I visited an automation supplier that sells sets of amplifier, cable and motor under its own name to builders of small packaging and assembly machines. It has the amplifier. From us it wants a 200 W AC servo motor with a holding brake and an absolute encoder, for axes that must neither drop nor lose their place when the power goes. It will take 30,000 a year.

**Running.** 0.64 N m at 3000 rpm all day, 1.9 N m for starts, 4500 rpm at most. Rotor inertia below 0.2 kg cm². The motor sits on a 250 x 250 x 6 mm aluminium plate in air of 40 °C. Belts pull 245 N sideways at the shaft's tip, with 98 N of thrust either way; it must last 10,000 hours at 3000 rpm like that.

**Standing.** Hold 1.2 N m with no current, also when worn. The held shaft may rock by 1.5 degrees at most.

**Amplifier.** Three phases, 120 V and 1.5 A rated, 5 A peak, from a 200 V class unit. A separate brake supply gives 24 V ±10 % and 0.4 A. It expects 17-bit position over two serial pairs, and turns still counted on its backup cell. Leads are 0.3 m long, with one six-way and one nine-way plug.

**Machine side.** 60 mm square flange, four M5 screws on a 70 mm circle, pilot 50 h7 x 3. Shaft 14 h6, its tip 30 mm out from the mounting face, with a 5 x 5 x 20 key and an M4 thread in its end.

**Room.** 150 mm behind the mounting face and 35 mm above, below and beside the axis, or 50 mm where the leads leave. At most 1.8 kg.

**Surroundings.** IP55, except at the shaft's opening and the plugs.

It is a mid-priced set: cost counts, but a returned motor costs the customer more than a saved part. We are small-motor makers with no welding line and a small clean room, so dust-sensitive work must be short and come late.

The designer's answer:

## What the ratings ask

0.64 N m at 314 rad/s is 201 W. The hard cases are the belt's pull at the tip, steady heat in a 60 mm body, and a brake that still holds when worn.

## What goes where along the shaft

Distances run back from the mounting face: front bearing 0 to 10 mm, stator core 17.6 to 45.1, brake 56.3 to 87.5, rear bearing 88 to 96, code disc at 106.3, end of cover 131.5.

| Choice | Taken | Alternative | Why it loses |
|---|---|---|---|
| Drive | Direct | Smaller motor with gears | Must spin several times 4500 rpm; adds backlash |
| Rear bearing | Behind the brake | Between stator and brake, at about 54 | Front bearing load rises from 344 to 420 N; the encoder sits on a long overhang |
| Brake | Behind the stator | In front of it | The rotor hides the coupling while it is engaged |
| Core | Nine separate teeth | One-piece ring | Wire must pass 2 mm slot mouths |
| Magnet | One ring | Six segments | Skew needs stepped or shaped pieces |

## Carrying the belt

The bearing centres lie at 5 and 92 mm. The front one takes 245 x 122/87 = 344 N, the rear one 99 N. A wave washer preloads the pair with 35 N, which adds to an outward pull. The equivalent load on the front 6003 is then about 0.56 x 344 + 1.8 x 133 = 432 N. With a catalogue rating of 6.0 kN this gives (6000/432)³ = 2,680 million turns, or about 15,000 hours.

At the shaft's foot, bending is 245 x 27/269 = 25 MPa; the keyways bring the nominal stress to under 30 MPa. Tripled for notches that is 90 MPa, reversed at each turn, against about 250 that C45 endures. The front journal is 17 mm, so the circlip groove, 16.2 mm, stays larger than the 14 mm shaft end. Inward thrust passes through circlip, bearing and a screwed retainer; outward thrust passes through the shaft's collar and the bracket's shoulder.

Four M3 tie screws clamp housing and frame to the front bracket. The rear bearing's force tilts the joint at 9 mm with 8.2 N m, which adds about 85 N to a screw, or 17 MPa. The body's corners are scooped, which leaves about 1 mm round an 8.5 mm mounting-screw head.

## Torque from a small core

Each tooth is a stack of 55 sheets, 0.5 mm thick, locked by half-sheared pegs, so no weld is needed. It is wound in the open with 130 turns of 0.375 mm wire. Three coils in series use 32 m, or 5.0 Ω a phase. I estimate 0.43 N m an ampere hot: 0.645 N m at 1.5 A.

Copper loss hot is 3 x 1.5² x 7.1 = 48 W, at a dense 13.6 A/mm². That heat needs a tight path, so the frame is shrunk on the core with 0.05 mm of interference. At 160 °C its 54 mm bore opens by about 0.17 mm and the core drops in. A pin clocks it.

The magnet ring is 24.5 mm across, and the air gap over its 0.1 mm glass wrap is 0.5 mm. Nine teeth and six poles cog 18 times a turn, so the poles are skewed by 20 degrees, one full period. The slim rotor keeps inertia low: the magnet gives 0.044 kg cm², the drum 0.040 and the rest about 0.07.

## A brake with nothing to adjust

Six springs of 22.7 N press an armature, a floating friction disc and a fixed plate together. Only the disc's outer band rubs, at a mean radius of 18.6 mm. Two faces at a friction of 0.28 hold 2 x 0.28 x 136 x 0.0186 = 1.4 N m. After 0.15 mm of wear the springs lose 5 %, which leaves 1.35 N m.

Three spacers, picked by length, set the 0.12 mm gap. At 21.6 V and 130 °C the coil gives 271 ampere-turns. I estimate that they pull 330 N across the new gap and still lift the armature at 0.27 mm.

The disc's square has 0.06 mm of play on its hub, or 0.6 degree; the armature's notches have 0.1 mm at 22.8 mm, or 0.25 degree. Both are therefore cut after forming.

## Seventeen bits behind a hot brake

A glass disc carries tracks of 256, 255 and 240 lines. Seventeen bits need 512 steps from each of the 256 lines. The disc has 0.1 mm of room a side on its hub, is centred on the turning shaft within 0.005 mm and is then bonded. That error at the 11.8 mm track is still 87 arc seconds once a turn, against a step of 10. A ring magnet on the hub is there for counting turns when the light is off; the sensor that reads it is not drawn.

## Keeping water out where leads leave

Four power leads, two brake leads and the encoder cable leave on one side, each group through a rubber bush squeezed by a screwed holder. The power and brake leads share a sleeve and the six-way plug. The cover closes on a flat gasket squeezed by 0.3 mm; walls across its corners lead the seal inside the tie screws' counterbores. The spigot faces take liquid gasket. Inside the cover the cable makes a loop, so it can be plugged in with the cover beside the motor.

## Materials and processes at 30,000 a year

| Pieces | Material | Process | What it asks of the shape |
|---|---|---|---|
| Bracket, frame, housing | A380 | Die-cast, bored, milled | Draft; 0.5 mm stock on machined faces |
| Laminations | M400-50A | Progressive die | Pegs, pilot hole |
| Shaft | C45 | Turned, milled, ground | Plain steps |
| Yoke, spacers | C10C | Cold-formed, ground | Simple round forms |
| Armature, fixed plate, retainer | DC01 | Blanked, zinc plated | Flat; brake faces ground |
| Brake hub | Sintered steel | Pressed, sintered | A land for the punch |
| Friction disc | Phenolic | Hot-pressed, milled | Stock on the rubbing faces |
| Cover, holders, insulators, bobbin | PBT-GF30 | Moulded | Draft |
| Encoder carrier | PPS-GF40 | Moulded | Draft, one parting at its seat |
| Encoder hub, balance rings | 6061-T6 | Turned | Round |
| Gasket; bushes | NBR | Die-cut; pressed | Flat; straight pull |
| Tie screws | 23MnB4 | Headed, rolled, hardened | Shank at rolling diameter |
| Brake springs | Spring steel | Coiled | Closed ends |
| Connection board, encoder board | FR4 | Etched, drilled | Flat |

Bearings, springs' wire, magnets, code disc, LED, detector, plugs, keys and small screws are bought.

## Building it, and opening it again

The rotor goes into the bracket and the retainer is screwed down. The frame with its stator follows. The brake, tested as a unit, slides onto its hub in sight; only then are the rear bearing and housing fitted. Carrier, hub, disc and board follow in the clean room, and then the cover.

Four screws open the cover for the board and cable. The bonded disc bars the way to the brake, so brake repair is factory work. There is no hand release.

## Check against the brief

| Target | Verdict |
|---|---|
| 0.64 N m, 200 W | To be tested: estimate 0.645 N m at 1.5 A, hardly any margin; if it falls short, the core must be longer |
| 1.9 N m peak | To be tested: estimate 1.94 at 5 A, where the iron begins to saturate, falling above about 3900 rpm to 1.6 at 4500 |
| Steady heat | To be tested: estimate 126 °C in a class F (155 °C) winding |
| 245 N, 98 N, 10,000 h | Bearing fatigue met by calculation: about 15,000 h; grease life to be tested |
| Inertia below 0.2 kg cm² | Met by calculation: about 0.15 |
| Hold 1.2 N m | To be tested: 1.35 worn, if friction is 0.28 |
| Rock 1.5 degrees | Met at nominal play: 0.6 + 0.25, about 0.9; tolerance and wear must add less than 0.06 mm at the square |
| Brake supply | Current met: 26.4/74 = 0.36 A cold; lifting to be tested |
| 17 bits, turns kept | Not yet in the model: the board lacks the turn sensor, counter, interpolator and serial driver. Then to be tested; accuracy is coarser than a step, and the buyer must say what it needs |
| Flange, pilot, shaft, plugs | Met as given; the 14 mm diameter ends level with the pilot's face |
| Room | Body met: 131.5 mm long; 31 mm from the axis, 42 to the top of the lead holders. Leads and cable not yet: they are drawn running out past 50. The cable has 50 - 36.2 = 13.8 mm to turn in, to be checked against its least bend; if that is too little, its clamp must lead it out sideways |
| 1.8 kg | To be weighed: 1.6 budgeted |
| IP55 | To be tested |
| No welding; short, late clean-room work | No welding, and late: met; how short is still to be measured |
| Mid price | Not costed |

Weak spots: the frame's wall behind the power leads' slot is only 1.15 mm, because the housing's register starts there. The encoder hub has 1 mm round its screw head. The strength of both walls is to be worked out before release. The winding has no temperature sensor and relies on the amplifier, whose thermal model the buyer has yet to confirm for this motor.

design.py (build123d, millimetres) builds the pieces and their assembly, and ends with product, the parts list, where each made piece names the folder of its shop programs. Its other words: bodies: what moves as one, the first standing still; joins: how the copies of a body hold; joints: a tree, each at 0 in the pose drawn; after: joints that move first; flexible: thin and springy; stops: copies that meet at the end of a range; springs: their two ends; cables: drawn only; order: each copy with the way it comes from, and how far; show: about six seconds of the product at work; stands: false if it is held, hung or bolted down; mounted: what a wall, door or bench holds; in_place: wound, tied or threaded where it sits; carries: the load of its use; yearly: how many are made in a year; spec: the ratings, loads, sizes and flows of such a product; drives: what moves each axis; tools: tool points with their payload. Part 1 of 2:

FILE: design.py
"""200 W AC servo motor with holding brake and absolute encoder, 60 mm flange."""

import math
from functools import cache

from build123d import *


# Pieces are built along z, which runs from the shaft end to the encoder; the leads leave at -x.
# A name that ends in _AT is a distance behind the mounting face, except TONGUE_AT, which is a radius.

# ---- Flange and shaft end
FLANGE = 60
FLANGE_T = 7
FLANGE_R = 4
BOLT_CIRCLE = 70
BOLT_HOLE = 5.8  # for M5
PILOT_D = 50  # h7
PILOT_H = 3
PILOT_CHAMFER = 0.6
SHAFT_GAP_D = 17.5
SHAFT_D = 14  # h6
SHAFT_OUT = 30
SHAFT_BLEND = 0.6  # at the foot of the shaft end
END_THREAD, END_THREAD_L = 4, 15  # M4
KEY = (20, 5, 5)  # DIN 6885 A: length, width, height
KEY_DEPTH, KEYWAY_TIGHT = 3, 0.02  # P9
KEY_FROM_TIP = 3
KEY_SPOT_D, KEY_SPOT_FROM_END = 3.6, 7
SHAFT_TURN = 274  # where the key points
TIE_X, TIE_Y, TIE_MOUTH_D = 25.5, 15, 4  # four countersunk M3 holes, for the tie screws
AXIS_HEIGHT = FLANGE / 2

# ---- Stations along the axis
FRAME_AT = 9
HOUSING_AT = 58.5
HOUSING_END_AT = 90.5
END_AT = 131.5

# ---- Body sections: crown height, half width of the crown, half width over the shoulders, shoulder height
FRAME_FRONT = (30, 17.4, 30, 19.5)
FRAME_REAR = (28.7, 17.2, 29.3, 18.8)
HOUSING_FRONT = (28.7, 17.2, 30, 19.3)
HOUSING_REAR = (27.9, 16.5, 29.5, 18.8)
CROWN = 0.6  # rise of the top and bottom faces
SCOOP_RUN, SCOOP_R = 3.8, 4  # corner scoops, which clear the mounting screws
EDGE_R = 1.5

# ---- Die castings
STOCK = 0.5  # on faces that are machined
BORE_STOCK = 0.25  # at the mouth of a cored bore
DRAFT_OUT, DRAFT_IN, CAST_R = 1.5, 3, 0.6
LEAD_IN = 0.4
MOULDED_PLAY = 0.1  # a side, where a small moulding is located
REGISTER_D = 54  # stator seat and both spigots
SPIGOT_D = REGISTER_D - 0.05
SPIGOT_H, REGISTER_DEPTH = 2.5, 3  # the register ends a wall short of the power leads' slot
CHANNEL_R = 1.9  # cored ways for the tie screws
TIE_LEAD_IN_D = 4.6  # the countersink that the tie screws enter
DOWEL_D, DOWEL_L, DOWEL_OUT = 2, 8, 3.5  # ISO 2338
DOWEL_SEAT_D, DOWEL_HOLE = DOWEL_D - 0.02, DOWEL_D + 0.1  # reamed to grip it; drilled to slide on it
DOWEL_X, DOWEL_Y = 15.3, 25.8  # one at each end of the frame clocks bracket and housing
DOWEL_SEAT_L, DOWEL_HOLE_L = DOWEL_L - DOWEL_OUT + 1, DOWEL_OUT + 0.5

# ---- Front bracket, inside
FRONT_BEARING = (17, 35, 10)  # 6003: bore, outside, width; it seats level with the mounting face
FRONT_HUB_D = 41
FRONT_HUB_END_AT = FRONT_BEARING[2] - 0.2  # the outer ring stands proud, so that the retainer clamps it
CLIP_ROOM_D, CLIP_ROOM_DEPTH = 30, 1.5
RETAINER_D, RETAINER_BORE, RETAINER_T, RETAINER_ROOM_D = 50.6, 31, 1.2, 51.2
RETAINER_SCREW_R, RETAINER_SCREW_ANGLES, RETAINER_THREAD_L = 22, (20, 140, 260), 5.5  # M2.5, between the coils
CORING_D, CORING_AT, RIB_T, SCREW_RIB_T = 50.2, 2.5, 2.5, 5

# ---- Stator: 9 slots, 6 poles, 0.43 N m an ampere at the shaft when hot
TEETH = 9
HALF_PITCH = 180 / TEETH
SHEET_T, SHEETS = 0.5, 55
CORE_L = SHEETS * SHEET_T
CORE_AT = 17.6
CORE_END_AT = CORE_AT + CORE_L
CORE_D = REGISTER_D + 0.05  # shrunk into the frame, whose grip alone holds 50 N m cold and 20 N m at 90 C
CORE_BORE = 25.7
TOOTH_W, SHOE_X, YOKE_X, SLOT_MOUTH, SLOT_R = 5, 13.8, 22.4, 2, 0.25
INTERLOCK_D, INTERLOCK_H, INTERLOCK_XS = 1.2, 0.25, (16, 20.5)  # half-sheared pegs, which lock each sheet to the next in the die
INTERLOCK_PRESS = 0.02  # the punch is so much smaller than its die
PEG_X, PEG_HOLE, PEG_D, PEG_L = 23, 1.2, 1.1, 1.5  # locates the insulator
TONGUE_AT, TONGUE_R = 25.2, 0.5  # each tooth keys into the next
STATOR_PIN_L, STATOR_PIN_X, STATOR_PIN_AT = 4, 25.75, 20  # under the label; it clocks the stator by a groove in a tooth's back
BACK_GROOVE_X = STATOR_PIN_X - 0.15
LINER_T, LINER_R, LINER_OVERHANG = 0.25, 0.25, 1.5  # slot film; the overhang is the creepage to the core
LINER_L = CORE_L + 2 * LINER_OVERHANG
LINER_PLAY, LINER_LAP, LINER_END = 0.03, 2.8, 0.4  # its two flaps lap over the coil, and part it from the next phase
COIL_TURNS, COIL_BUILD, COIL_TAIL_D = 130, 3.3, 0.375  # 8 layers of wire, 0.434 over its enamel
CAP_T, CAP_R, CAP_FLANGE_T, CAP_FLANGE_W = 1.6, 0.4, (0.9, 1.2), (9, 12.4)  # flanges: inner, outer
END_TURN_H = CAP_T + COIL_BUILD
BOARD_POST_W, BOARD_POST_H = 3, END_TURN_H + 1.1
COIL_START_R, COIL_FINISH_R = 15.4, 21.2
STAR_AT = CORE_END_AT + BOARD_POST_H  # connection board
STAR_D, STAR_BORE, STAR_T, STAR_FLAT_X = 47, 24, 1, -21.3
TAIL_HOLE, LEAD_HOLE = 0.65, 1.4
LEAD_PADS = {"U": (-19.4, -3.6), "V": (-16, 0), "W": (-19.4, 3.6)}  # U and W lie over their own phase's first coil, V over a slot

# ---- Frame, inside
FRAME_L = HOUSING_AT - FRAME_AT
FRAME_NECK_D = 50  # behind the core's shoulder
EARTH_R, EARTH_ANGLE, EARTH_AT = 27, 122, 52.5
EARTH_LUG_R, EARTH_POCKET_R, EARTH_THREAD_L = 3, 3.3, 4.2
EARTH_TURN = 269  # the tag lies against the pocket's edge, on the side to which tightening drags it
TERMINAL_T, TERMINAL_L, TERMINAL_BARREL_D = 0.8, 9.5, 3

# ---- Rotor
PRESS = 0.01  # bearing journals, m5
POLES, MAGNET_BORE, MAGNET_T, GLUE = 6, 19.5, 2.5, 0.05  # one ring
MAGNET_SKEW = 360 / math.lcm(TEETH, POLES)  # its poles twist by one period of the cogging, which cancels it
DRUM_D = MAGNET_BORE - 2 * GLUE
ROTOR_D = MAGNET_BORE + 2 * MAGNET_T
WRAP_T = 0.1
RING_BORE, RING_L, RING_EDGE = MAGNET_BORE, 3, 0.3  # balance rings, bonded with the magnet
COLLAR_D, DRUM_AT = 21.5, CORE_AT - RING_L  # the shoulder of the front bearing and of the first ring
HUB_AT, HUB_L, HUB_SEAT_D, HUB_PLAY = 51, 11.5, 12, 0.03  # brake hub, keyed and bonded
WAIST_D = 11.9  # through the brake
HUB_FLATS, HUB_CORNERS_D = 16, 19.5
HUB_LEAD_IN, HUB_LAND = 0.8, 0.15  # all round its end
HUB_KEY, HUB_KEY_DEPTH, HUB_KEYWAY_TO = (8, 3, 3), 1.8, 7.4  # DIN 6885 A
CLIP_W, CLIP_GROOVE_D = 1.1, 16.2  # DIN 471
REAR_BEARING, REAR_BEARING_AT = (10, 26, 8), 88  # 6000
STUB_D, STUB_PRESS, STUB_AT, SHAFT_END_AT, STUB_THREAD_L = 8, 0.02, 97, 103, 8

# ---- Brake: 136 N of springs hold 1.4 N m at a friction of 0.28, and 1.8 at 0.35
# At 130 C and 21.6 V the coil gives 271 ampere-turns, which pull 330 N across the new gap, and lift the springs until it has worn to 0.27
YOKE_D, YOKE_BORE, YOKE_L, YOKE_END_AT = 51, 13, 21.5, 87.5
YOKE_AT = YOKE_END_AT - YOKE_L
POLE_D, POCKET_D, POCKET_DEPTH = 29, 40.6, 18.5
YOKE_CHAMFER = 0.5
NOTCH_W, NOTCH_DEPTH = 5, 4  # for the coil's leads
BRAKE_GAP = 0.12  # spacers are picked by length to suit disc and armature
ARMATURE_T, ARMATURE_D, ARMATURE_BORE, ARMATURE_PLAY = 3.8, 50.4, 14, 0.1
ARMATURE_RECESS_D, ARMATURE_RECESS_DEPTH, ARMATURE_NOTCH_R = 21, 1.5, 22.5  # room for the hub's end; middle of the notches' round floors
DISC_T, DISC_D, DISC_PLAY, DISC_CORNER_R = 3, 40.4, 0.06, 2.4
DISC_BAND_D, DISC_RELIEF, DISC_LEAD_IN = 34, 0.3, 0.3  # only the outer band rubs
PLATE_T, PLATE_D, PLATE_BORE = 2.8, 50.8, 21
ARMATURE_AT = YOKE_AT - BRAKE_GAP - ARMATURE_T
DISC_AT = ARMATURE_AT - DISC_T
PLATE_AT = DISC_AT - PLATE_T
SPACER_D, SPACER_BORE = 4.5, 2.7
SPACER_L = YOKE_AT - DISC_AT
BRAKE_SCREW_R, PLATE_SCREW_ANGLES, YOKE_SCREW_ANGLES = 22.8, (90, 210, 330), (14, 166, 194, 346)  # M2.5
YOKE_DOWEL = (0, BRAKE_SCREW_R)  # in the housing's floor; it clocks the yoke
PLATE_THREAD_L, YOKE_THREAD_L = 7.5, 6
SPRINGS, SPRING_R, SPRING_POCKET_D = 6, 11, 4.3
SPRING_D, SPRING_WIRE, SPRING_COILS, SPRING_L, SPRING_FREE_L = 4, 0.7, 9, 12, 15  # 22.7 N each
SPRING_POCKET_DEPTH = SPRING_L - BRAKE_GAP
BOBBIN_L, BOBBIN_WALL, BOBBIN_R, BOBBIN_PLAY = 18.3, 1, 0.3, 0.3
BOBBIN_AT = YOKE_AT + POCKET_DEPTH - BOBBIN_L

# ---- Brake housing, inside and behind
HOUSING_L = HOUSING_END_AT - HOUSING_AT
YOKE_DOWEL_HOLE_L = DOWEL_L - (HOUSING_END_AT - YOKE_END_AT) + 0.5
GASKET_FACE_BORE = 43  # the rear face is turned outside this
BRAKE_ROOM_D, YOKE_SEAT_L = 51.6, 4
YOKE_SEAT_D = YOKE_D + 0.2
LEAD_WAY_X, LEAD_WAY_W = 27.5, 6.4  # the brake's leads lie in this groove while the yoke slides in
WAVE_OD, WAVE_ID, WAVE_T, WAVE_H = 25.6, 20, 0.3, 1.4  # 2 high when free
WAVE_PRELOAD = 0.2  # drawn so far into its shoulder
REAR_HUB_D, REAR_HOLE_D, CARRIER_AT = 32, 18, 99
POST_R, POST_ANGLES, POST_BOSS_D, POST_THREAD_L = 17.5, (0, 120, 240), 6.2, 7  # M2.5
TIE_HEAD_D, TIE_HEAD_DEPTH, M3_CLEAR, M25_CLEAR = 5.8, 7.5, 3.4, 2.9
TIE_FLOOR = 3  # under the heads
TIE_L, TIE_THREAD_L, TIE_SHANK_D, TIE_POINT = 81, 10, 2.68, 0.5  # the shank is the thread's rolling blank
TIE_HEAD, TIE_SOCKET, TIE_SOCKET_DEPTH = (5.5, 3), 2.5, 1.6  # as ISO 4762
COVER_SCREW_X, COVER_SCREW_Y, COVER_THREAD_L = 14, 24.5, 7.5  # M2.5

# ---- Encoder: optical, 17 bits
CODE_HUB_AT, CODE_HUB_D, CODE_FLANGE_D, CODE_FLANGE_T = 98, 12, 17, 1.5
CODE_DISC_AT, CODE_DISC_D, CODE_DISC_T = 106.3, 28, 1
CODE_DISC_ROOM = 0.1  # a side, to centre the disc on the turning shaft before it is bonded
CODE_SCREW_AT = 106.5
COUNT_MAGNET = (12, 8, 3)  # outside, bore, thickness
TRACK_R, TRACK_ANGLE = 11.8, 90
LED_AT, LED_D, LED_L, LED_LEAD_L, LED_PITCH = 101, 4.7, 4.5, 1.2, 2
CARRIER_D, CARRIER_BORE, CARRIER_WALL, CARRIER_FLOOR, CARRIER_PILOT_H = 41, 14.5, 1.5, 2, 1.2
POST_D, LED_SEAT_H, LED_SLOT_W = 5.6, 5, 3.2
CARRIER_PLAY = 0.025  # a side, at the carrier's pilot and at its pins
BOARD_PIN_R, BOARD_PIN_ANGLES, BOARD_PIN_D, BOARD_PIN_BOSS_D = 18.2, (60, 300), 1.5, 3  # they locate the board, and so the detector
BOARD_AT, BOARD_D, BOARD_T, BOARD_FLAT_X, BOARD_HOLE = 111.4, 41, 1.6, -18.5, 2.7
LED_WIRE_R, BOARD_NOTCH_R = 17.6, 16.8  # the LED's wires rise through a notch in the board's edge
DETECTOR, OPTICAL_GAP = (5.4, 7), 1  # radial, across
SOCKET, SOCKET_X = (4.1, 13.2, 4.3), -15.5  # JST GH, 8 ways: depth, width, height
LED_SOCKET, LED_SOCKET_R, SOCKET_PITCH = (4.1, 5.8, 4.3), 11.4, 1.25  # JST GH, 2 ways
PLUG_OUT = 2  # how far a plug stands out of its socket
SERVICE_LOOP_R, SERVICE_LOOP_AT = 14, 122  # the cable's cores lie in a loop under the cover

# ---- Encoder cover; sections: top, half width of the top lobe, side, shoulder, diagonal
GASKET_T, GASKET_SQUEEZE, GASKET_W = 1.5, 0.3, 3.2
COVER_SEAT_AT = HOUSING_END_AT + GASKET_T - GASKET_SQUEEZE
RIM_AT, RIM_END_AT, RIM_PLAY, RIM_WALL = 89.5, 94, 0.3, 1.2
COVER_FRONT = (27.6, 10.5, 29.5, 18.8, 24.5)
COVER_REAR = (26, 9.7, 28.8, 16.8, 23.2)
COVER_DIAGONAL, COVER_WALL, COVER_R = 60, 2.5, 2
SEAL_WALL_FROM, SEAL_WALL_T, SEAL_WALL_DRAFT = 22.8, 1.8, 0.5  # walls across the corners lead the seal inside the tie screws' counterbores
STOP_D = 4.8  # pads that limit the gasket's squeeze

# ---- Lead outlets: station, seat's distance from the axis, holder (length, width, height), its corners, screw pitch, depth of the counterbores,
#      flared mouth and bush (length, width), lead diameter, leads, lead pitch, length of the bush's neck in a metal wall
POWER_OUTLET = dict(at=52.5, seat=29, holder=(22.3, 7.6, 13), corner=3.7, screws=16.2, sunk=3.4, mouth=(10.5, 5), bush=(12, 5.4), lead=2, leads=4, pitch=2.6, neck=3.8)
BRAKE_OUTLET = dict(at=67, seat=29.5, holder=(20.8, 10, 9), corner=1.6, screws=14.8, sunk=3.4, mouth=(8.4, 5.5), bush=(9, 5.6), lead=1.6, leads=2, pitch=2.6, neck=2.2)
SIGNAL_OUTLET = dict(at=117, seat=29.6, holder=(23, 11.5, 6.6), corner=1.6, screws=15.8, sunk=1.6, mouth=(7, 7), bush=(8, 8), lead=5, leads=1, pitch=0, neck=0)
BUSH_H, BUSH_SQUEEZE, BUSH_PLAY = 3.6, 0.6, 0.15  # the bush overfills its pocket, and so grips the leads
NECK_WALL, NECK_SQUEEZE = 0.85, 0.1
HOLDER_HOLE, HOLDER_HEAD_D = 2.4, 4.1
HOLDER_THREAD = (2, 0.4, 3, 0.7)  # M2: size, pitch, length, and the drill's lead; blind, so that no water passes
LEAD_PLAY = 0.5
CLAMP_BOSS_D, CLAMP_BOSS_H, CLAMP_PILOT_D, CLAMP_PILOT_L = 5, 3.5, 1.75, 5.2  # blind, for 2.2 mm thread-forming screws
CLAMP_SCREW = (2.2, 6, 3.9, 1.5)  # size, length, head's diameter and height
SLEEVE_D = 7.5
PLUG_PITCH, PLUG_L, PLUG_WALL = 4.14, 23.7, 0.8  # Mini-Universal MATE-N-LOK
LABEL, LABEL_AT = (34, 24, 0.15), 34

UP = (Align.CENTER, Align.CENTER, Align.MIN)
DOWN = (Align.CENTER, Align.CENTER, Align.MAX)


# ---------------------------------------------------------------- sketches that several pieces share
def slope(degrees):
    return math.tan(math.radians(degrees))


def polar(radius, angle):
    return radius * math.cos(math.radians(angle)), radius * math.sin(math.radians(angle))


def ring_of(radius, angles):
    return [polar(radius, angle) for angle in angles]


def corners(x, y):
    return [(x, y), (-x, y), (-x, -y), (x, -y)]


def between(front, rear, share):
    return tuple(a + (b - a) * share for a, b in zip(front, rear))


def half_section(*points):
    """A profile of (radius, z) points, to be revolved about z; a third number rounds that corner."""
    with BuildSketch(Plane.XZ) as profile:
        Polygon(*[point[:2] for point in points], align=None)
        for r, z, blend in (point for point in points if len(point) == 3):
            fillet(profile.vertices().sort_by_distance((r, z, 0))[0], blend)
    return profile.sketch


def tube_section(bore, outside, length, edge=0.0):
    """The profile of a ring, with its four edges chamfered."""
    with BuildSketch(Plane.XZ) as profile:
        with Locations((bore / 2, 0)):
            Rectangle((outside - bore) / 2, length, align=Align.MIN)
        if edge:
            chamfer(profile.vertices(), edge)
    return profile.sketch


def body_section(size, z, grow=0.0):
    """The motor's outline: crowned top and bottom, square shoulders, scooped corners."""
    crown, top, side, shoulder = (v + grow for v in size)
    with BuildSketch(Plane.XY.offset(z)) as outline:
        with BuildLine():
            for s in (1, -1):
                ThreePointArc((-s * top, s * (crown - CROWN)), (0, s * crown), (s * top, s * (crown - CROWN)))
                Polyline(*[(s * x, s * y) for x, y in ((top, crown - CROWN), (top + SCOOP_RUN, shoulder), (side, shoulder),
                                                       (side, -shoulder), (top + SCOOP_RUN, -shoulder), (top, CROWN - crown))])
        make_face()
        scoops = [v for v in outline.vertices() if abs(abs(v.X) - top - SCOOP_RUN) < 1e-4]
        edges = [v for v in outline.vertices() if v not in scoops]
        fillet(scoops, SCOOP_R - grow)
        fillet([v for v in outline.vertices() if any((Vector(v) - Vector(e)).length < 1e-4 for e in edges)], EDGE_R + grow)
    return outline.sketch


def cover_corners(size, inset=0.0, seal=None):
    """The cover's cross-shaped outline, anticlockwise, as (x, y, radius). seal: how far from the axis a line at 45 degrees cuts off the shoulders."""
    top, lobe, side, shoulder, diagonal = (v - inset for v in size)
    c, s = polar(1, COVER_DIAGONAL)
    outer, inner = max(COVER_R - inset, 0.8), 1.5 + inset
    flank = [(side, shoulder, outer), ((diagonal - shoulder * s) / c, shoulder, inner)]
    if seal:
        reach = seal * math.sqrt(2)
        y = (diagonal - reach * c) / (s - c)
        flank = [(side, reach - side, COVER_R), (reach - y, y, COVER_R)]
    quarter = flank + [(lobe, (diagonal - lobe * c) / s, inner), (lobe, top, outer)]
    half = quarter + [(-x, y, r) for x, y, r in reversed(quarter)]
    return half + [(-x, -y, r) for x, y, r in half]


def rounded_polygon(points, z=0.0):
    """A face from (x, y, radius) corners."""
    with BuildSketch(Plane.XY.offset(z)) as outline:
        Polygon(*[(x, y) for x, y, _ in points], align=None)
        for x, y, radius in points:
            if radius:
                fillet(outline.vertices().sort_by_distance((x, y, 0))[0], radius)
    return outline.sketch


def channel_section(radius, z):
    """The four ways of the tie screws, open toward the bore."""
    with BuildSketch(Plane.XY.offset(z)) as ways:
        for x, y in corners(TIE_X, TIE_Y):
            SlotCenterPoint((0.9 * x, 0.9 * y), (x, y), 2 * radius)
    return ways.sketch


def oblong(length, width, z=0.0, at=Plane.XY):
    """A slot with round ends, or a circle."""
    with BuildSketch(at.offset(z)) as shape:
        if length > width + 1e-6:
            SlotOverall(length, width)
        else:
            Circle(width / 2)
    return shape.sketch


def outlet_plane(outlet, origin_at):
    """The seat of a lead holder on a piece whose origin lies at origin_at: x along the holder, z outward."""
    return Plane(origin=(-outlet["seat"], 0, outlet["at"] - origin_at), x_dir=(0, 1, 0), z_dir=(-1, 0, 0))


def lead_way(outlet):
    """Length and width of the opening that an outlet's leads pass."""
    width = outlet["lead"] + 2 * LEAD_PLAY if outlet["leads"] > 1 else outlet["lead"] + LEAD_PLAY
    return width + (outlet["leads"] - 1) * outlet["pitch"] - 1.4 * LEAD_PLAY * (outlet["leads"] > 1), width


def neck_way(outlet):
    """Length and width of the slot that a bush's neck lines."""
    width = outlet["lead"] + 2 * NECK_WALL
    return width + (outlet["leads"] - 1) * outlet["pitch"], width


def lead_places(outlet):
    return [(k - (outlet["leads"] - 1) / 2) * outlet["pitch"] for k in range(outlet["leads"])]


def screw_places(outlet):
    return [(-outlet["screws"] / 2, 0), (outlet["screws"] / 2, 0)]


def seat_size(outlet):
    """Length, width and corner radius of the milled seat that locates a lead holder."""
    length, width, _ = outlet["holder"]
    return length + 2 * MOULDED_PLAY, width + 2 * MOULDED_PLAY, outlet["corner"] + MOULDED_PLAY


def seat_section(outlet, origin_at):
    with BuildSketch(outlet_plane(outlet, origin_at)) as seat:
        RectangleRounded(*seat_size(outlet))
    return seat.sketch


def core_length(pitch, length, lead=None):
    """How deep a blind thread's core hole is, without its point."""
    return length + (lead or 3 * pitch)


def tapped_section(d, pitch, length, lead):
    """Half of a blind tapped hole that enters at z = 0 and runs toward -z: countersink, thread, core hole, drill point."""
    core, depth = (d - pitch) / 2, core_length(pitch, length, lead)
    return half_section((0, 0), (d / 2 + 0.2, 0), (d / 2, -0.2), (d / 2, -length), (core, -length), (core, -depth), (0, -depth - core * slope(20)))


@cache
def tapped_hole(d, pitch, length, lead=None):
    with BuildPart() as hole:
        revolve(tapped_section(d, pitch, length, lead), Axis.Z)
    return hole.part


@cache
def pin_hole(d, depth, mouth=0.3):
    """A blind, countersunk hole that enters at z = 0 and runs toward -z."""
    with BuildPart() as hole:
        revolve(half_section((0, 0), (d / 2 + mouth, 0), (d / 2, -mouth), (d / 2, -depth), (0, -depth - d / 2 * slope(20))), Axis.Z)
    return hole.part


def from_front(x, y, z):
    """The place of a hole that enters a face looking toward -z."""
    return Location((x, y, z), (180, 0, 0))


# ---------------------------------------------------------------- castings
@cache
def front_bracket_casting():
    """Origin: the middle of the mounting face."""
    neck = FRAME_AT + STOCK
    ring, hub, bore = SPIGOT_D / 2 + STOCK, FRONT_HUB_D / 2, FRONT_BEARING[1] / 2 - BORE_STOCK
    ring_top, hub_top, room = FRAME_AT + SPIGOT_H, FRONT_HUB_END_AT + STOCK, RETAINER_ROOM_D / 2 - BORE_STOCK
    floor, hole = STOCK - CLIP_ROOM_DEPTH, SHAFT_GAP_D / 2 - STOCK
    with BuildPart() as bracket:
        with BuildSketch(Plane.XY.offset(-STOCK)):
            RectangleRounded(FLANGE, FLANGE, FLANGE_R)
        extrude(amount=FLANGE_T + STOCK, taper=DRAFT_OUT)
        loft([body_section(FRAME_FRONT, FLANGE_T - 1, -0.18), body_section(FRAME_FRONT, neck, -0.28)], ruled=True)
        # pilot, spigot and bearing hub
        revolve(half_section((0, -PILOT_H - STOCK), (PILOT_D / 2 + 0.3, -PILOT_H - STOCK), (PILOT_D / 2 + STOCK, -STOCK), (0, -STOCK)), Axis.Z)
        revolve(half_section((0, neck), (ring, neck), (ring - 0.1, ring_top), (room, ring_top), (room - 0.1, hub_top), (0, hub_top)), Axis.Z)
        # coring between hub and spigot, crossed by six ribs; the three wide ones take the retainer's screws
        with BuildSketch(Plane.XY.offset(hub_top)) as coring:
            Circle(CORING_D / 2)
            Circle(hub, mode=Mode.SUBTRACT)
            for width, turn in ((SCREW_RIB_T, 0), (RIB_T, 180)):
                with PolarLocations(RETAINER_SCREW_R, len(RETAINER_SCREW_ANGLES), start_angle=RETAINER_SCREW_ANGLES[0] + turn):
                    Rectangle(8, width, mode=Mode.SUBTRACT)
            fillet(coring.vertices(), 1.4)
        pockets = [extrude(face, amount=hub_top - CORING_AT, dir=(0, 0, -1), taper=DRAFT_IN, mode=Mode.PRIVATE) for face in coring.sketch.faces()]
        add([pocket.fillet(CAST_R, pocket.edges().group_by(Axis.Z)[0]) for pocket in pockets], mode=Mode.SUBTRACT)
        # cored bearing seat and shaft hole
        revolve(half_section((0, hub_top), (bore, hub_top), (bore - 0.5, STOCK, CAST_R), (CLIP_ROOM_D / 2 - 0.4, STOCK),
                             (CLIP_ROOM_D / 2 - 0.5, floor, CAST_R), (hole, floor), (hole - 0.15, -PILOT_H - STOCK), (0, -PILOT_H - STOCK)), Axis.Z,
                mode=Mode.SUBTRACT)
        # cored mounting holes
        with Locations((0, 0, -STOCK)), PolarLocations(BOLT_CIRCLE / 2, 4, start_angle=45):
            Cone(BOLT_HOLE / 2 + (FLANGE_T + STOCK) * slope(DRAFT_OUT), BOLT_HOLE / 2, FLANGE_T + STOCK, align=UP, mode=Mode.SUBTRACT)
    return bracket.part


def bracket_bore():
    """The bracket's stepped bore as (radius, z): the retainer's room, the bearing seat, room for the shaft circlip, the shaft hole."""
    room, bore = RETAINER_ROOM_D / 2, FRONT_BEARING[1] / 2
    return [(room, FRAME_AT + SPIGOT_H + STOCK), (room, FRONT_HUB_END_AT), (bore + LEAD_IN, FRONT_HUB_END_AT), (bore, FRONT_HUB_END_AT - LEAD_IN), (bore, 0),
            (CLIP_ROOM_D / 2, 0), (CLIP_ROOM_D / 2, -CLIP_ROOM_DEPTH), (SHAFT_GAP_D / 2, -CLIP_ROOM_DEPTH), (SHAFT_GAP_D / 2, -PILOT_H - 1)]


def make_front_bracket():
    spigot, ring_top = SPIGOT_D / 2, FRAME_AT + SPIGOT_H
    with BuildPart() as bracket:
        add(front_bracket_casting())
        # mounting face and pilot
        revolve(half_section((0, -PILOT_H), (PILOT_D / 2 - PILOT_CHAMFER, -PILOT_H), (PILOT_D / 2, PILOT_CHAMFER - PILOT_H), (PILOT_D / 2, 0),
                             (FLANGE, 0), (FLANGE, -5), (0, -5)), Axis.Z, mode=Mode.SUBTRACT)
        # frame face and spigot
        revolve(half_section((FLANGE, FRAME_AT), (spigot, FRAME_AT), (spigot, ring_top - LEAD_IN), (spigot - LEAD_IN - 1, ring_top + 1),
                             (FLANGE, ring_top + 1)), Axis.Z, mode=Mode.SUBTRACT)
        revolve(half_section((0, ring_top + STOCK), *bracket_bore(), (0, -PILOT_H - 1)), Axis.Z, mode=Mode.SUBTRACT)
        # M3 through, for the tie screws, countersunk at both ends
        with Locations(*[from_front(x, y, 0) for x, y in corners(TIE_X, TIE_Y)]):
            CounterSinkHole(1.5, TIE_MOUTH_D / 2, depth=FRAME_AT + 1, counter_sink_angle=90)
        with Locations(*[(x, y, FRAME_AT) for x, y in corners(TIE_X, TIE_Y)]):
            Cone(0, TIE_LEAD_IN_D / 2, TIE_LEAD_IN_D / 2, align=DOWN, mode=Mode.SUBTRACT)
        with Locations(*[(x, y, FRONT_HUB_END_AT) for x, y in ring_of(RETAINER_SCREW_R, RETAINER_SCREW_ANGLES)]):
            add(tapped_hole(2.5, 0.45, RETAINER_THREAD_L), mode=Mode.SUBTRACT)
        with Locations((DOWEL_X, DOWEL_Y, FRAME_AT)):
            add(pin_hole(DOWEL_HOLE, DOWEL_HOLE_L), mode=Mode.SUBTRACT)
    return bracket.part


def make_bearing_retainer():
    with BuildPart() as retainer:
        with BuildSketch():
            Circle(RETAINER_D / 2)
            Circle(RETAINER_BORE / 2, mode=Mode.SUBTRACT)
            with Locations(*ring_of(RETAINER_SCREW_R, RETAINER_SCREW_ANGLES)):
                Circle(M25_CLEAR / 2, mode=Mode.SUBTRACT)
        extrude(amount=RETAINER_T)
    return retainer.part


@cache
def frame_casting():
    """Origin: the middle of the front face."""
    shoulder, end, past = CORE_END_AT - FRAME_AT - STOCK, FRAME_L + STOCK, STOCK / FRAME_L
    mouth, neck = REGISTER_D / 2 - BORE_STOCK, FRAME_NECK_D / 2
    ledge = EARTH_AT - FRAME_AT
    with BuildPart() as frame:
        loft([body_section(between(FRAME_FRONT, FRAME_REAR, -past), -STOCK), body_section(between(FRAME_FRONT, FRAME_REAR, 1 + past), end)], ruled=True)
        # two cores meet at the stator's shoulder
        revolve(half_section((0, -STOCK), (mouth, -STOCK), (mouth - 0.65, shoulder), (neck, shoulder), (neck + 0.45, end), (0, end)), Axis.Z,
                mode=Mode.SUBTRACT)
        for wide, far in ((0.65, -STOCK), (0.35, end)):
            for narrow, open_end in zip(channel_section(CHANNEL_R, shoulder).faces(), channel_section(CHANNEL_R + wide, far).faces()):
                loft([narrow, open_end], ruled=True, mode=Mode.SUBTRACT)
        # lug and pocket of the earth screw
        with Locations((*polar(EARTH_R, EARTH_ANGLE), shoulder)):
            Cone(EARTH_LUG_R + 0.2, EARTH_LUG_R, ledge - shoulder, align=UP)
        with Locations((*polar(EARTH_R, EARTH_ANGLE), ledge)):
            Cone(EARTH_POCKET_R, EARTH_POCKET_R + 0.25, end - ledge, align=UP, mode=Mode.SUBTRACT)
    return frame.part


def make_frame():
    bore, shoulder, register = REGISTER_D / 2, CORE_END_AT - FRAME_AT, FRAME_L - REGISTER_DEPTH
    seat = outlet_plane(POWER_OUTLET, FRAME_AT)
    with BuildPart() as frame:
        add(frame_casting())
        # front face and stator seat; rear face and register
        revolve(half_section((FLANGE, 0), (bore + LEAD_IN, 0), (bore, LEAD_IN), (bore, shoulder), (0, shoulder), (0, -1), (FLANGE, -1)), Axis.Z,
                mode=Mode.SUBTRACT)
        revolve(half_section((FLANGE, FRAME_L), (bore + LEAD_IN, FRAME_L), (bore, FRAME_L - LEAD_IN), (bore, register), (0, register),
                             (0, FRAME_L + 1), (FLANGE, FRAME_L + 1)), Axis.Z, mode=Mode.SUBTRACT)
        # M3 earth screw
        with Locations((*polar(EARTH_R, EARTH_ANGLE), EARTH_AT - FRAME_AT)):
            add(tapped_hole(3, 0.5, EARTH_THREAD_L), mode=Mode.SUBTRACT)
        # reamed holes of the two dowels and of the stator's pin
        with Locations(from_front(DOWEL_X, DOWEL_Y, 0), Location((DOWEL_X, DOWEL_Y, FRAME_L))):
            add(pin_hole(DOWEL_SEAT_D, DOWEL_SEAT_L), mode=Mode.SUBTRACT)
        with BuildSketch(Plane.YZ.offset(STATOR_PIN_X)):
            with Locations((0, STATOR_PIN_AT - FRAME_AT)):
                Circle(DOWEL_SEAT_D / 2)
        extrude(amount=STATOR_PIN_L + 1, mode=Mode.SUBTRACT)
        # seat, lead slot and M2 holes of the power lead holder
        extrude(seat_section(POWER_OUTLET, FRAME_AT), amount=2, mode=Mode.SUBTRACT)
        extrude(oblong(*neck_way(POWER_OUTLET), at=seat), amount=-6, mode=Mode.SUBTRACT)
        with Locations(seat), Locations(*screw_places(POWER_OUTLET)):
            add(tapped_hole(*HOLDER_THREAD), mode=Mode.SUBTRACT)
    return frame.part


@cache
def brake_housing_casting():
    """Origin: the middle of the front face."""
    floor, top = YOKE_END_AT - HOUSING_AT, CARRIER_AT - HOUSING_AT + STOCK
    mouth, seat_end = BRAKE_ROOM_D / 2 - BORE_STOCK, REAR_BEARING_AT + REAR_BEARING[2] + WAVE_H - HOUSING_AT
    ring, bearing = SPIGOT_D / 2 + STOCK, REAR_BEARING[1] / 2 - BORE_STOCK
    with BuildPart() as housing:
        loft([body_section(between(HOUSING_FRONT, HOUSING_REAR, -STOCK / HOUSING_L), -STOCK), body_section(HOUSING_REAR, HOUSING_L)], ruled=True)
        revolve(half_section((0, -SPIGOT_H), (ring - 0.1, -SPIGOT_H), (ring, -STOCK), (0, -STOCK)), Axis.Z)
        # bearing hub and the encoder's three bosses
        with Locations((0, 0, HOUSING_L)):
            lean = (top - HOUSING_L) * slope(DRAFT_OUT)
            Cone(REAR_HUB_D / 2 + lean, REAR_HUB_D / 2, top - HOUSING_L, align=UP, rotation=(0, 0, 60))
            with Locations(*ring_of(POST_R, POST_ANGLES)):
                Cone(POST_BOSS_D / 2 + lean, POST_BOSS_D / 2, top - HOUSING_L, align=UP)
        fillet([e for e in housing.edges().filter_by_position(Axis.Z, HOUSING_L - 0.01, HOUSING_L + 0.01) if math.hypot(e.center().X, e.center().Y) < POST_R + POST_BOSS_D], CAST_R)
        # stock on the gasket's face
        with BuildSketch(Plane.XY.offset(HOUSING_L)):
            add(body_section(HOUSING_REAR, 0))
            Circle(GASKET_FACE_BORE / 2 + 0.4, mode=Mode.SUBTRACT)
        extrude(amount=STOCK, taper=DRAFT_IN)
        # the core: brake room, yoke seat, bearing seat
        revolve(half_section((0, -SPIGOT_H), (mouth, -SPIGOT_H), (mouth - 0.75, floor - STOCK, CAST_R), (bearing, floor - STOCK),
                             (bearing - 0.5, seat_end - STOCK, CAST_R),
                             (REAR_HOLE_D / 2 - BORE_STOCK, seat_end - STOCK), (REAR_HOLE_D / 2 - STOCK, top), (0, top)), Axis.Z, mode=Mode.SUBTRACT)
        for narrow, mouth in zip(channel_section(CHANNEL_R, HOUSING_L - TIE_HEAD_DEPTH - TIE_FLOOR).faces(),
                                 channel_section(CHANNEL_R + 0.7, -SPIGOT_H).faces()):
            loft([narrow, mouth], ruled=True, mode=Mode.SUBTRACT)
        # groove for the brake's leads
        with BuildSketch(Plane.XY.offset(BRAKE_OUTLET["at"] - HOUSING_AT + LEAD_WAY_W / 3)):
            with Locations((-LEAD_WAY_X, 0)):
                RectangleRounded(LEAD_WAY_W, LEAD_WAY_W, 1, align=(Align.MIN, Align.CENTER))
        extrude(amount=HOUSING_AT - BRAKE_OUTLET["at"] - LEAD_WAY_W / 3 - SPIGOT_H, taper=-DRAFT_OUT, mode=Mode.SUBTRACT)
    return housing.part


def housing_bore():
    """The housing's stepped bore as (radius, z), from the spigot to the wave washer's shoulder."""
    floor, seat_end = YOKE_END_AT - HOUSING_AT, REAR_BEARING_AT + REAR_BEARING[2] + WAVE_H - HOUSING_AT
    room, yoke, bearing = BRAKE_ROOM_D / 2, YOKE_SEAT_D / 2, REAR_BEARING[1] / 2
    return [(room + 0.3, -SPIGOT_H), (room, 0.3 - SPIGOT_H), (room, floor - YOKE_SEAT_L - 0.6), (yoke, floor - YOKE_SEAT_L), (yoke, floor),
            (bearing + LEAD_IN, floor), (bearing, floor + LEAD_IN), (bearing, seat_end), (REAR_HOLE_D / 2, seat_end)]


def make_brake_housing():
    floor, top = YOKE_END_AT - HOUSING_AT, CARRIER_AT - HOUSING_AT
    spigot, hole = SPIGOT_D / 2, REAR_HOLE_D / 2
    seat = outlet_plane(BRAKE_OUTLET, HOUSING_AT)
    with BuildPart() as housing:
        add(brake_housing_casting())
        # front face and spigot
        revolve(half_section((FLANGE, 0), (spigot, 0), (spigot, LEAD_IN - SPIGOT_H), (spigot - LEAD_IN - 1, -SPIGOT_H - 1), (FLANGE, -SPIGOT_H - 1)),
                Axis.Z, mode=Mode.SUBTRACT)
        # brake room, yoke seat, bearing seat, encoder pilot and encoder face
        revolve(half_section((0, -SPIGOT_H), *housing_bore(), (hole, top - 0.3), (hole + 0.3, top), (FLANGE, top), (FLANGE, top + 1), (0, top + 1)),
                Axis.Z, mode=Mode.SUBTRACT)
        # the gasket's face
        with Locations((0, 0, HOUSING_L)):
            add(revolve(tube_section(GASKET_FACE_BORE, 2 * FLANGE, 2 * STOCK), Axis.Z, mode=Mode.PRIVATE), mode=Mode.SUBTRACT)
        # hole for the frame's dowel; reamed hole of the yoke's
        with Locations(from_front(DOWEL_X, DOWEL_Y, 0)):
            add(pin_hole(DOWEL_HOLE, DOWEL_HOLE_L), mode=Mode.SUBTRACT)
        with Locations((*YOKE_DOWEL, HOUSING_L)):
            add(pin_hole(DOWEL_SEAT_D, HOUSING_L - floor), mode=Mode.SUBTRACT)
        with Locations(*[(x, y, HOUSING_L) for x, y in corners(TIE_X, TIE_Y)]):
            CounterBoreHole(M3_CLEAR / 2, TIE_HEAD_D / 2, TIE_HEAD_DEPTH, depth=TIE_HEAD_DEPTH + TIE_FLOOR)
        with Locations(*[(x, y, HOUSING_L) for x, y in ring_of(BRAKE_SCREW_R, YOKE_SCREW_ANGLES)]):
            Cylinder(M25_CLEAR / 2, HOUSING_L - floor, align=DOWN, mode=Mode.SUBTRACT)
        with Locations(*[(x, y, HOUSING_L) for x, y in corners(COVER_SCREW_X, COVER_SCREW_Y)]):
            add(tapped_hole(2.5, 0.45, COVER_THREAD_L), mode=Mode.SUBTRACT)
        with Locations(*[(x, y, top) for x, y in ring_of(POST_R, POST_ANGLES)]):
            add(tapped_hole(2.5, 0.45, POST_THREAD_L), mode=Mode.SUBTRACT)
        # seat, lead slot and M2 holes of the brake lead holder
        extrude(seat_section(BRAKE_OUTLET, HOUSING_AT), amount=2, mode=Mode.SUBTRACT)
        extrude(oblong(*neck_way(BRAKE_OUTLET), at=seat), amount=-6, mode=Mode.SUBTRACT)
        with Locations(seat), Locations(*screw_places(BRAKE_OUTLET)):
            add(tapped_hole(*HOLDER_THREAD), mode=Mode.SUBTRACT)
    return housing.part


# ---------------------------------------------------------------- stator
def lamination_section():
    """One tooth with its shoe and its share of the yoke; it lies along x."""
    half = HALF_PITCH
    lip, reach = SHOE_X * slope(half) - SLOT_MOUTH / 2 / polar(1, half)[0], CORE_D / 2 + 1
    side = [(CORE_BORE / 2 - 2, lip - (SHOE_X - CORE_BORE / 2 + 2) * slope(half), 0), (SHOE_X, lip, SLOT_R), (SHOE_X, TOOTH_W / 2, SLOT_R),
            (YOKE_X, TOOTH_W / 2, SLOT_R), (YOKE_X, YOKE_X * slope(half), 0), (reach, reach * slope(half), 0)]
    outline = rounded_polygon([(x, -y, r) for x, y, r in side] + side[::-1])
    with BuildSketch() as tooth:
        add(outline)
        Circle(CORE_D / 2, mode=Mode.INTERSECT)
        Circle(CORE_BORE / 2, mode=Mode.SUBTRACT)
        with Locations((BACK_GROOVE_X, 0)):
            RectangleRounded(2 * DOWEL_HOLE, DOWEL_HOLE, SLOT_R, align=(Align.MIN, Align.CENTER), mode=Mode.SUBTRACT)
        with Locations(polar(TONGUE_AT, half)):
            Circle(TONGUE_R - 0.02)
        with Locations(polar(TONGUE_AT, -half)):
            Circle(TONGUE_R, mode=Mode.SUBTRACT)
    return tooth.sketch


def make_lamination():
    """Origin: the motor's axis."""
    with BuildPart() as sheet:
        extrude(lamination_section(), amount=SHEET_T)
        with Locations((PEG_X, 0)):
            Cylinder(PEG_HOLE / 2, SHEET_T, align=UP, mode=Mode.SUBTRACT)
        with Locations(*[(x, 0) for x in INTERLOCK_XS]):
            Cylinder(INTERLOCK_D / 2, SHEET_T + INTERLOCK_H, align=UP)
            Cylinder((INTERLOCK_D - INTERLOCK_PRESS) / 2, INTERLOCK_H, align=UP, mode=Mode.SUBTRACT)
    return sheet.part


def slot_side(x, inset):
    """How far from a tooth's middle, at x from the axis, a line lies that runs so much inside the middle of the slot."""
    return x * slope(HALF_PITCH) - inset / polar(1, HALF_PITCH)[0]


def liner_path(inset=0.0):
    """The liner's outer face, or a line inside it: long flap, shoe, flank, yoke, short flap."""
    long, short = LINER_PLAY + inset, 2 * LINER_PLAY + LINER_T + inset
    shoe, yoke, flank = SHOE_X + inset, YOKE_X - inset, TOOTH_W / 2 + inset
    tips = [YOKE_X - back + inset * polar(1, HALF_PITCH)[1] for back in (LINER_END, LINER_LAP)]
    return [(tips[0], slot_side(tips[0], long)), (shoe, slot_side(shoe, long)), (shoe, flank), (yoke, flank), (yoke, slot_side(yoke, short)),
            (tips[1], slot_side(tips[1], short))]


def make_slot_liner():
    """One length of film round one side of a coil. Origin: the motor's axis, in the middle of the core; the tooth lies along x."""
    outer, inner = ([(x, y, radius * (0 < k < 5)) for k, (x, y) in enumerate(liner_path(inset))]
                    for inset, radius in ((0, LINER_R + LINER_T), (LINER_T, LINER_R)))
    with BuildPart() as liner:
        extrude(rounded_polygon(outer + inner[::-1]), amount=LINER_L / 2, both=True)
    return liner.part


def make_tooth_insulator():
    """The end cap of a tooth. Origin: the motor's axis, on the core's end face; the tooth lies along x."""
    (inner, outer), lean = CAP_FLANGE_T, 0.6
    with BuildPart() as insulator:
        with BuildSketch(Plane.YZ.offset(SHOE_X - inner / 2)) as cap:
            Rectangle(TOOTH_W, CAP_T, align=(Align.CENTER, Align.MIN))
            fillet(cap.vertices().group_by(Axis.Y)[-1], CAP_R)
        extrude(amount=YOKE_X - SHOE_X + (inner + outer) / 2)
        # flanges, and the post that the connection board sits on
        for x, size, height in ((SHOE_X - inner / 2, (inner, CAP_FLANGE_W[0]), END_TURN_H), (YOKE_X + outer / 2, (outer, CAP_FLANGE_W[1]), END_TURN_H),
                                (YOKE_X + outer / 2, (outer, BOARD_POST_W), BOARD_POST_H)):
            with BuildSketch():
                with Locations((x, 0)):
                    Rectangle(*size)
            extrude(amount=height, taper=lean)
        with Locations((PEG_X, 0)):
            Cone(PEG_D / 2 - 0.05, PEG_D / 2, PEG_L, align=DOWN)
        with Locations(*[(x, 0) for x in INTERLOCK_XS]):
            Cylinder(INTERLOCK_D / 2 + 2 * MOULDED_PLAY, INTERLOCK_H + MOULDED_PLAY, align=UP, mode=Mode.SUBTRACT)
    return insulator.part


def coil_section():
    """One side of a coil: its layers follow the slot's wedge up to their full build."""
    _, (inner, wedge), (_, flank), (outer, _), _, _ = liner_path(LINER_T)
    top = flank + COIL_BUILD
    full = inner + (top - wedge) / slope(HALF_PITCH)
    return rounded_polygon([(inner, flank, LINER_R), (outer, flank, LINER_R), (outer, top, LINER_R), (full, top, 0), (inner, wedge, LINER_R)])


def make_coil():
    """The winding of one tooth, with its two tails. Origin: the motor's axis, in the middle of the core."""
    half = TOOTH_W / 2 + LINER_T + COIL_BUILD / 2
    with BuildPart() as coil:
        with BuildSketch(Plane.YZ.offset(SHOE_X), mode=Mode.PRIVATE) as turn:
            RectangleRounded(2 * half, CORE_L + 2 * CAP_T + COIL_BUILD, COIL_BUILD / 2 + CAP_T - LINER_OVERHANG)
        sweep(coil_section(), turn.sketch.wire(), is_frenet=False)
        with Locations(*[(r, 0, CORE_L / 2 + CAP_T + 1) for r in (COIL_START_R, COIL_FINISH_R)]):
            Cylinder(COIL_TAIL_D / 2, BOARD_POST_H - CAP_T - 1 + STAR_T + 0.5, align=UP)
    return coil.part


def make_connection_board():
    with BuildPart() as board:
        with BuildSketch():
            Circle(STAR_D / 2)
            Circle(STAR_BORE / 2, mode=Mode.SUBTRACT)
            with Locations((STAR_FLAT_X, 0)):
                Rectangle(5, STAR_D, align=(Align.MAX, Align.CENTER), mode=Mode.SUBTRACT)
            with PolarLocations(COIL_START_R, TEETH):
                Circle(TAIL_HOLE / 2, mode=Mode.SUBTRACT)
            with PolarLocations(COIL_FINISH_R, TEETH):
                Circle(TAIL_HOLE / 2, mode=Mode.SUBTRACT)
            with Locations(*LEAD_PADS.values()):
                Circle(LEAD_HOLE / 2, mode=Mode.SUBTRACT)
        extrude(amount=STAR_T)
    return board.part

# ---------------------------------------------------------------- rotor
def shaft_steps():
    """The shaft's lengths as (diameter, from, to, fitted)."""
    return [(SHAFT_D, -SHAFT_OUT, -PILOT_H, True), (FRONT_BEARING[0] + PRESS, -PILOT_H, FRONT_BEARING[2], True),
            (COLLAR_D, FRONT_BEARING[2], DRUM_AT, False), (DRUM_D, DRUM_AT, HUB_AT, True),
            (HUB_SEAT_D - HUB_PLAY, HUB_AT, HUB_AT + HUB_L + 0.5, True), (WAIST_D, HUB_AT + HUB_L + 0.5, REAR_BEARING_AT, False),
            (REAR_BEARING[0] + PRESS, REAR_BEARING_AT, STUB_AT, True), (STUB_D + STUB_PRESS, STUB_AT, SHAFT_END_AT, True)]


def edge_break(step):
    """The chamfer on a step of that height; the smallest steps are all lead-in."""
    return 0.3 if step > 0.6 else min(step, 0.1)


def shaft_outline(stock=0.0):
    """The shaft's (radius, z) outline from tip to stub, with its chamfers and blend and without its groove; stock lies on the fitted lengths."""
    steps, points = shaft_steps(), []
    for k, (d, start, end, fitted) in enumerate(steps):
        before, after = (steps[j][0] if 0 <= j < len(steps) else 0 for j in (k - 1, k + 1))
        first, last, more = edge_break((d - before) / 2) if k else 0.5, edge_break((d - after) / 2), stock * fitted
        points += [(d / 2 - first, start), (d / 2 + more, start + first + more)] if d > before else [(d / 2 + more, start)]
        points += [(d / 2 + more, end - last - more), (d / 2 - last, end)] if d > after else [(d / 2 + more, end, *[SHAFT_BLEND] * (k == 0))]
    return [p for k, p in enumerate(points) if not k or math.dist(p[:2], points[k - 1][:2]) > 1e-6]


KEY_AT = KEY_FROM_TIP + KEY[0] / 2 - SHAFT_OUT
KEYWAYS = ((KEY, KEY_AT, SHAFT_D / 2 - KEY_DEPTH), (HUB_KEY, HUB_AT + HUB_L / 2, HUB_SEAT_D / 2 - HUB_KEY_DEPTH))  # key, middle, floor


def key_plane(middle, floor):
    return Plane(origin=(floor, 0, middle), x_dir=(0, 0, 1), z_dir=(1, 0, 0))


def make_shaft():
    """Origin: on the axis, in the plane of the mounting face; the keyways look toward +x."""
    with BuildPart() as shaft:
        revolve(half_section((0, -SHAFT_OUT), *shaft_outline(), (0, SHAFT_END_AT)), Axis.Z)
        groove = CLIP_GROOVE_D / 2
        revolve(half_section((groove, -CLIP_W), (groove + 1, -CLIP_W), (groove + 1, 0), (groove, 0)), Axis.Z, mode=Mode.SUBTRACT)
        for (length, width, height), middle, floor in KEYWAYS:
            extrude(oblong(length, width - KEYWAY_TIGHT, at=key_plane(middle, floor)), amount=height, mode=Mode.SUBTRACT)
        with Locations(from_front(0, 0, -SHAFT_OUT)):
            add(tapped_hole(END_THREAD, 0.7, END_THREAD_L), mode=Mode.SUBTRACT)
        with Locations((0, 0, SHAFT_END_AT)):
            add(tapped_hole(3, 0.5, STUB_THREAD_L), mode=Mode.SUBTRACT)
    return shaft.part


def parallel_key(length, width, height, edge):
    with BuildPart() as key:
        extrude(oblong(length, width), amount=height)
        chamfer(key.faces().sort_by(Axis.Z)[0].edges() + key.faces().sort_by(Axis.Z)[-1].edges(), edge)
    return key.part


def make_output_key():
    with BuildPart() as key:
        add(parallel_key(*KEY, 0.3))
        with Locations((KEY_SPOT_FROM_END - KEY[0] / 2, 0, KEY[2])):
            Cone(0, KEY_SPOT_D / 2, KEY_SPOT_D / 2 * slope(31), align=DOWN, mode=Mode.SUBTRACT)
    return key.part


def make_hub_key():
    return parallel_key(*HUB_KEY, 0.2)


def make_magnet():
    with BuildPart() as magnet:
        revolve(tube_section(MAGNET_BORE, ROTOR_D, CORE_L), Axis.Z)
    return magnet.part


def make_magnet_wrap():
    with BuildPart() as wrap:
        revolve(tube_section(ROTOR_D, ROTOR_D + 2 * WRAP_T, CORE_L), Axis.Z)
    return wrap.part


def make_balance_ring():
    with BuildPart() as ring:
        revolve(tube_section(RING_BORE, ROTOR_D, RING_L, RING_EDGE), Axis.Z)
    return ring.part


def bearing_ring(size, outer):
    """One ring of a sealed ball bearing; the outer one carries balls and seals."""
    bore, outside, width = size
    split = bore + 0.32 * (outside - bore)
    with BuildPart() as ring:
        revolve(tube_section(split + 0.2, outside, width) if outer else tube_section(bore, split, width), Axis.Z)
        rim = [e for e in ring.edges().filter_by(GeomType.CIRCLE) if abs(e.radius - (outside if outer else bore) / 2) < 1e-4]
        chamfer(rim, 0.3)
    return ring.part


def make_shaft_circlip():
    """DIN 471 17 x 1, as it sits in its groove."""
    inner, lug, back, wide, hole, gap = CLIP_GROOVE_D / 2, 3.8, 2.3, 3.4, 1.7, 3.3
    across = gap / 2 + wide / 2
    with BuildPart() as ring:
        with BuildSketch() as flat:
            with Locations((0, 0.2 * back)):
                Circle(inner + 0.8 * back)
            with Locations((-across, -0.6 * inner), (across, -0.6 * inner)):
                Rectangle(wide, inner + lug, align=(Align.CENTER, Align.MAX))
            Circle(inner + lug, mode=Mode.INTERSECT)
            Circle(inner, mode=Mode.SUBTRACT)
            Rectangle(gap, inner + 2 * lug, align=(Align.CENTER, Align.MAX), mode=Mode.SUBTRACT)
            fillet(flat.vertices(), 0.15 * back)
            down = math.sqrt((inner + lug - hole) ** 2 - across**2)
            with Locations((-across, -down), (across, -down)):
                Circle(hole / 2, mode=Mode.SUBTRACT)
        extrude(amount=1)
    return ring.part


def make_wave_washer():
    wave, turns = (WAVE_H + WAVE_PRELOAD - WAVE_T) / 2, range(0, 360, 10)
    rims = [Edge.make_spline([(*polar(d / 2, a), wave + polar(wave, 3 * a)[0]) for a in turns], periodic=True) for d in (WAVE_ID, WAVE_OD)]
    with BuildPart() as washer:
        extrude(Face.make_surface_from_curves(*rims), amount=WAVE_T, dir=(0, 0, 1))
    return washer.part


# ---------------------------------------------------------------- brake
def hub_section(inset=0.0, z=0.0):
    """The square that drives the friction disc; one corner points along x."""
    with BuildSketch(Plane.XY.offset(z)) as square:
        Rectangle(HUB_FLATS - 2 * inset, HUB_FLATS - 2 * inset, rotation=45)
        Circle(HUB_CORNERS_D / 2 - inset, mode=Mode.INTERSECT)
    return square.sketch


def hub_bore_section(stock=0.0):
    with BuildSketch() as bore:
        Circle(HUB_SEAT_D / 2 - stock)
        Rectangle(HUB_KEYWAY_TO, HUB_KEY[1] + 0.06, align=(Align.MIN, Align.CENTER))
    return bore.sketch


def make_brake_hub(stock=0.0):
    with BuildPart() as hub:
        extrude(hub_section(), amount=HUB_L - HUB_LEAD_IN)
        # lead-in for the friction disc, inside the land that the press's punch needs
        loft([hub_section(HUB_LAND, HUB_L - HUB_LEAD_IN), hub_section(HUB_LEAD_IN, HUB_L)], ruled=True)
        extrude(hub_bore_section(stock), amount=HUB_L, mode=Mode.SUBTRACT)
    return hub.part


def make_friction_disc(stock=0.0):
    side, band, low, high = HUB_FLATS + DISC_PLAY - 2 * stock, DISC_BAND_D / 2, DISC_RELIEF, DISC_T - DISC_RELIEF
    with BuildPart() as disc:
        revolve(half_section((0, low), (band - low, low), (band + stock, -stock), (DISC_D / 2, -stock), (DISC_D / 2, DISC_T + stock),
                             (band + stock, DISC_T + stock), (band - low, high), (0, high)), Axis.Z)
        with BuildSketch():
            RectangleRounded(side, side, DISC_CORNER_R - stock)
        extrude(amount=DISC_T, mode=Mode.SUBTRACT)
        chamfer([edge for edge in disc.edges(Select.LAST) if edge.bounding_box().size.Z < 1e-4], DISC_LEAD_IN + stock)
    return disc.part


def make_brake_yoke():
    """Origin: the middle of the pole face."""
    with BuildPart() as yoke:
        revolve(half_section((YOKE_BORE / 2, 0), (POLE_D / 2, 0), (POLE_D / 2, POCKET_DEPTH), (POCKET_D / 2, POCKET_DEPTH), (POCKET_D / 2, 0),
                             (YOKE_D / 2, 0), (YOKE_D / 2, YOKE_L - YOKE_CHAMFER), (YOKE_D / 2 - YOKE_CHAMFER, YOKE_L), (YOKE_BORE / 2, YOKE_L)), Axis.Z)
        with Locations((-(YOKE_D + POCKET_D) / 4, 0, 0)):
            Box((YOKE_D - POCKET_D) / 2 + 2, NOTCH_W, NOTCH_DEPTH, align=UP, mode=Mode.SUBTRACT)
        with PolarLocations(SPRING_R, SPRINGS):
            Cylinder(SPRING_POCKET_D / 2, SPRING_POCKET_DEPTH, align=UP, mode=Mode.SUBTRACT)
        with Locations(*[from_front(x, y, 0) for x, y in ring_of(BRAKE_SCREW_R, PLATE_SCREW_ANGLES)]):
            add(tapped_hole(2.5, 0.45, PLATE_THREAD_L), mode=Mode.SUBTRACT)
        with Locations(*[(x, y, YOKE_L) for x, y in ring_of(BRAKE_SCREW_R, YOKE_SCREW_ANGLES)]):
            add(tapped_hole(2.5, 0.45, YOKE_THREAD_L), mode=Mode.SUBTRACT)
        with Locations((*YOKE_DOWEL, YOKE_L)):
            add(pin_hole(DOWEL_HOLE, YOKE_DOWEL_HOLE_L), mode=Mode.SUBTRACT)
    return yoke.part


def armature_rim(stock=0.0):
    """A disc with three notches, which slide on the spacers and take half of the holding torque."""
    with BuildSketch() as rim:
        Circle(ARMATURE_D / 2)
        for angle in PLATE_SCREW_ANGLES:
            SlotCenterPoint(polar(ARMATURE_D / 2, angle), polar(ARMATURE_NOTCH_R, angle), SPACER_D + ARMATURE_PLAY - 2 * stock, mode=Mode.SUBTRACT)
        fillet([v for v in rim.vertices() if abs(math.hypot(v.X, v.Y) - ARMATURE_D / 2) < 1e-4 and abs(v.Y) > 1e-4], 1 + stock)
    return rim.sketch


def make_armature():
    with BuildPart() as armature:
        extrude(armature_rim(), amount=ARMATURE_T)
        Cylinder(ARMATURE_BORE / 2, ARMATURE_T, align=UP, mode=Mode.SUBTRACT)
        Cylinder(ARMATURE_RECESS_D / 2, ARMATURE_RECESS_DEPTH, align=UP, mode=Mode.SUBTRACT)
    return armature.part


def make_fixed_plate():
    with BuildPart() as plate:
        with BuildSketch():
            Circle(PLATE_D / 2)
            Circle(PLATE_BORE / 2, mode=Mode.SUBTRACT)
            with Locations(*ring_of(BRAKE_SCREW_R, PLATE_SCREW_ANGLES)):
                Circle(SPACER_BORE / 2, mode=Mode.SUBTRACT)
        extrude(amount=PLATE_T)
    return plate.part


def make_brake_spacer():
    with BuildPart() as spacer:
        revolve(tube_section(SPACER_BORE, SPACER_D, SPACER_L), Axis.Z)
    return spacer.part


def make_brake_spring():
    with BuildPart() as spring:
        revolve(tube_section(SPRING_D - 2 * SPRING_WIRE, SPRING_D, SPRING_L), Axis.Z)
    return spring.part


def make_brake_bobbin():
    bore, rim = (POLE_D + BOBBIN_PLAY) / 2, (POCKET_D - BOBBIN_PLAY) / 2
    barrel, lip = bore + BOBBIN_WALL, BOBBIN_WALL - 0.06
    with BuildPart() as bobbin:
        revolve(half_section((bore + 0.1, 0), (rim, 0), (rim, lip), (barrel, BOBBIN_WALL, BOBBIN_R), (barrel, BOBBIN_L - BOBBIN_WALL, BOBBIN_R),
                             (rim, BOBBIN_L - lip),
                             (rim, BOBBIN_L), (bore + 0.1, BOBBIN_L), (bore, BOBBIN_L / 2)), Axis.Z)
    return bobbin.part


BRAKE_COIL_R = POCKET_D / 2 - 0.3
BRAKE_TAIL_Z = BOBBIN_WALL + 0.5


def make_brake_coil():
    """1,330 turns of 0.21 mm wire, with its two tails. Origin: as the bobbin's."""
    with BuildPart() as coil:
        with BuildSketch(Plane.XZ):
            barrel = POLE_D / 2 + BOBBIN_PLAY / 2 + BOBBIN_WALL
            with Locations(((barrel + BRAKE_COIL_R) / 2, BOBBIN_L / 2)):
                RectangleRounded(BRAKE_COIL_R - barrel, BOBBIN_L - 2 * BOBBIN_WALL, BOBBIN_R)
        revolve(axis=Axis.Z)
        with Locations(*[Location((0.5 - BRAKE_COIL_R, y, BRAKE_TAIL_Z), (0, -90, 0)) for y in lead_places(BRAKE_OUTLET)]):
            Cylinder(0.4, 2, align=UP)
    return coil.part
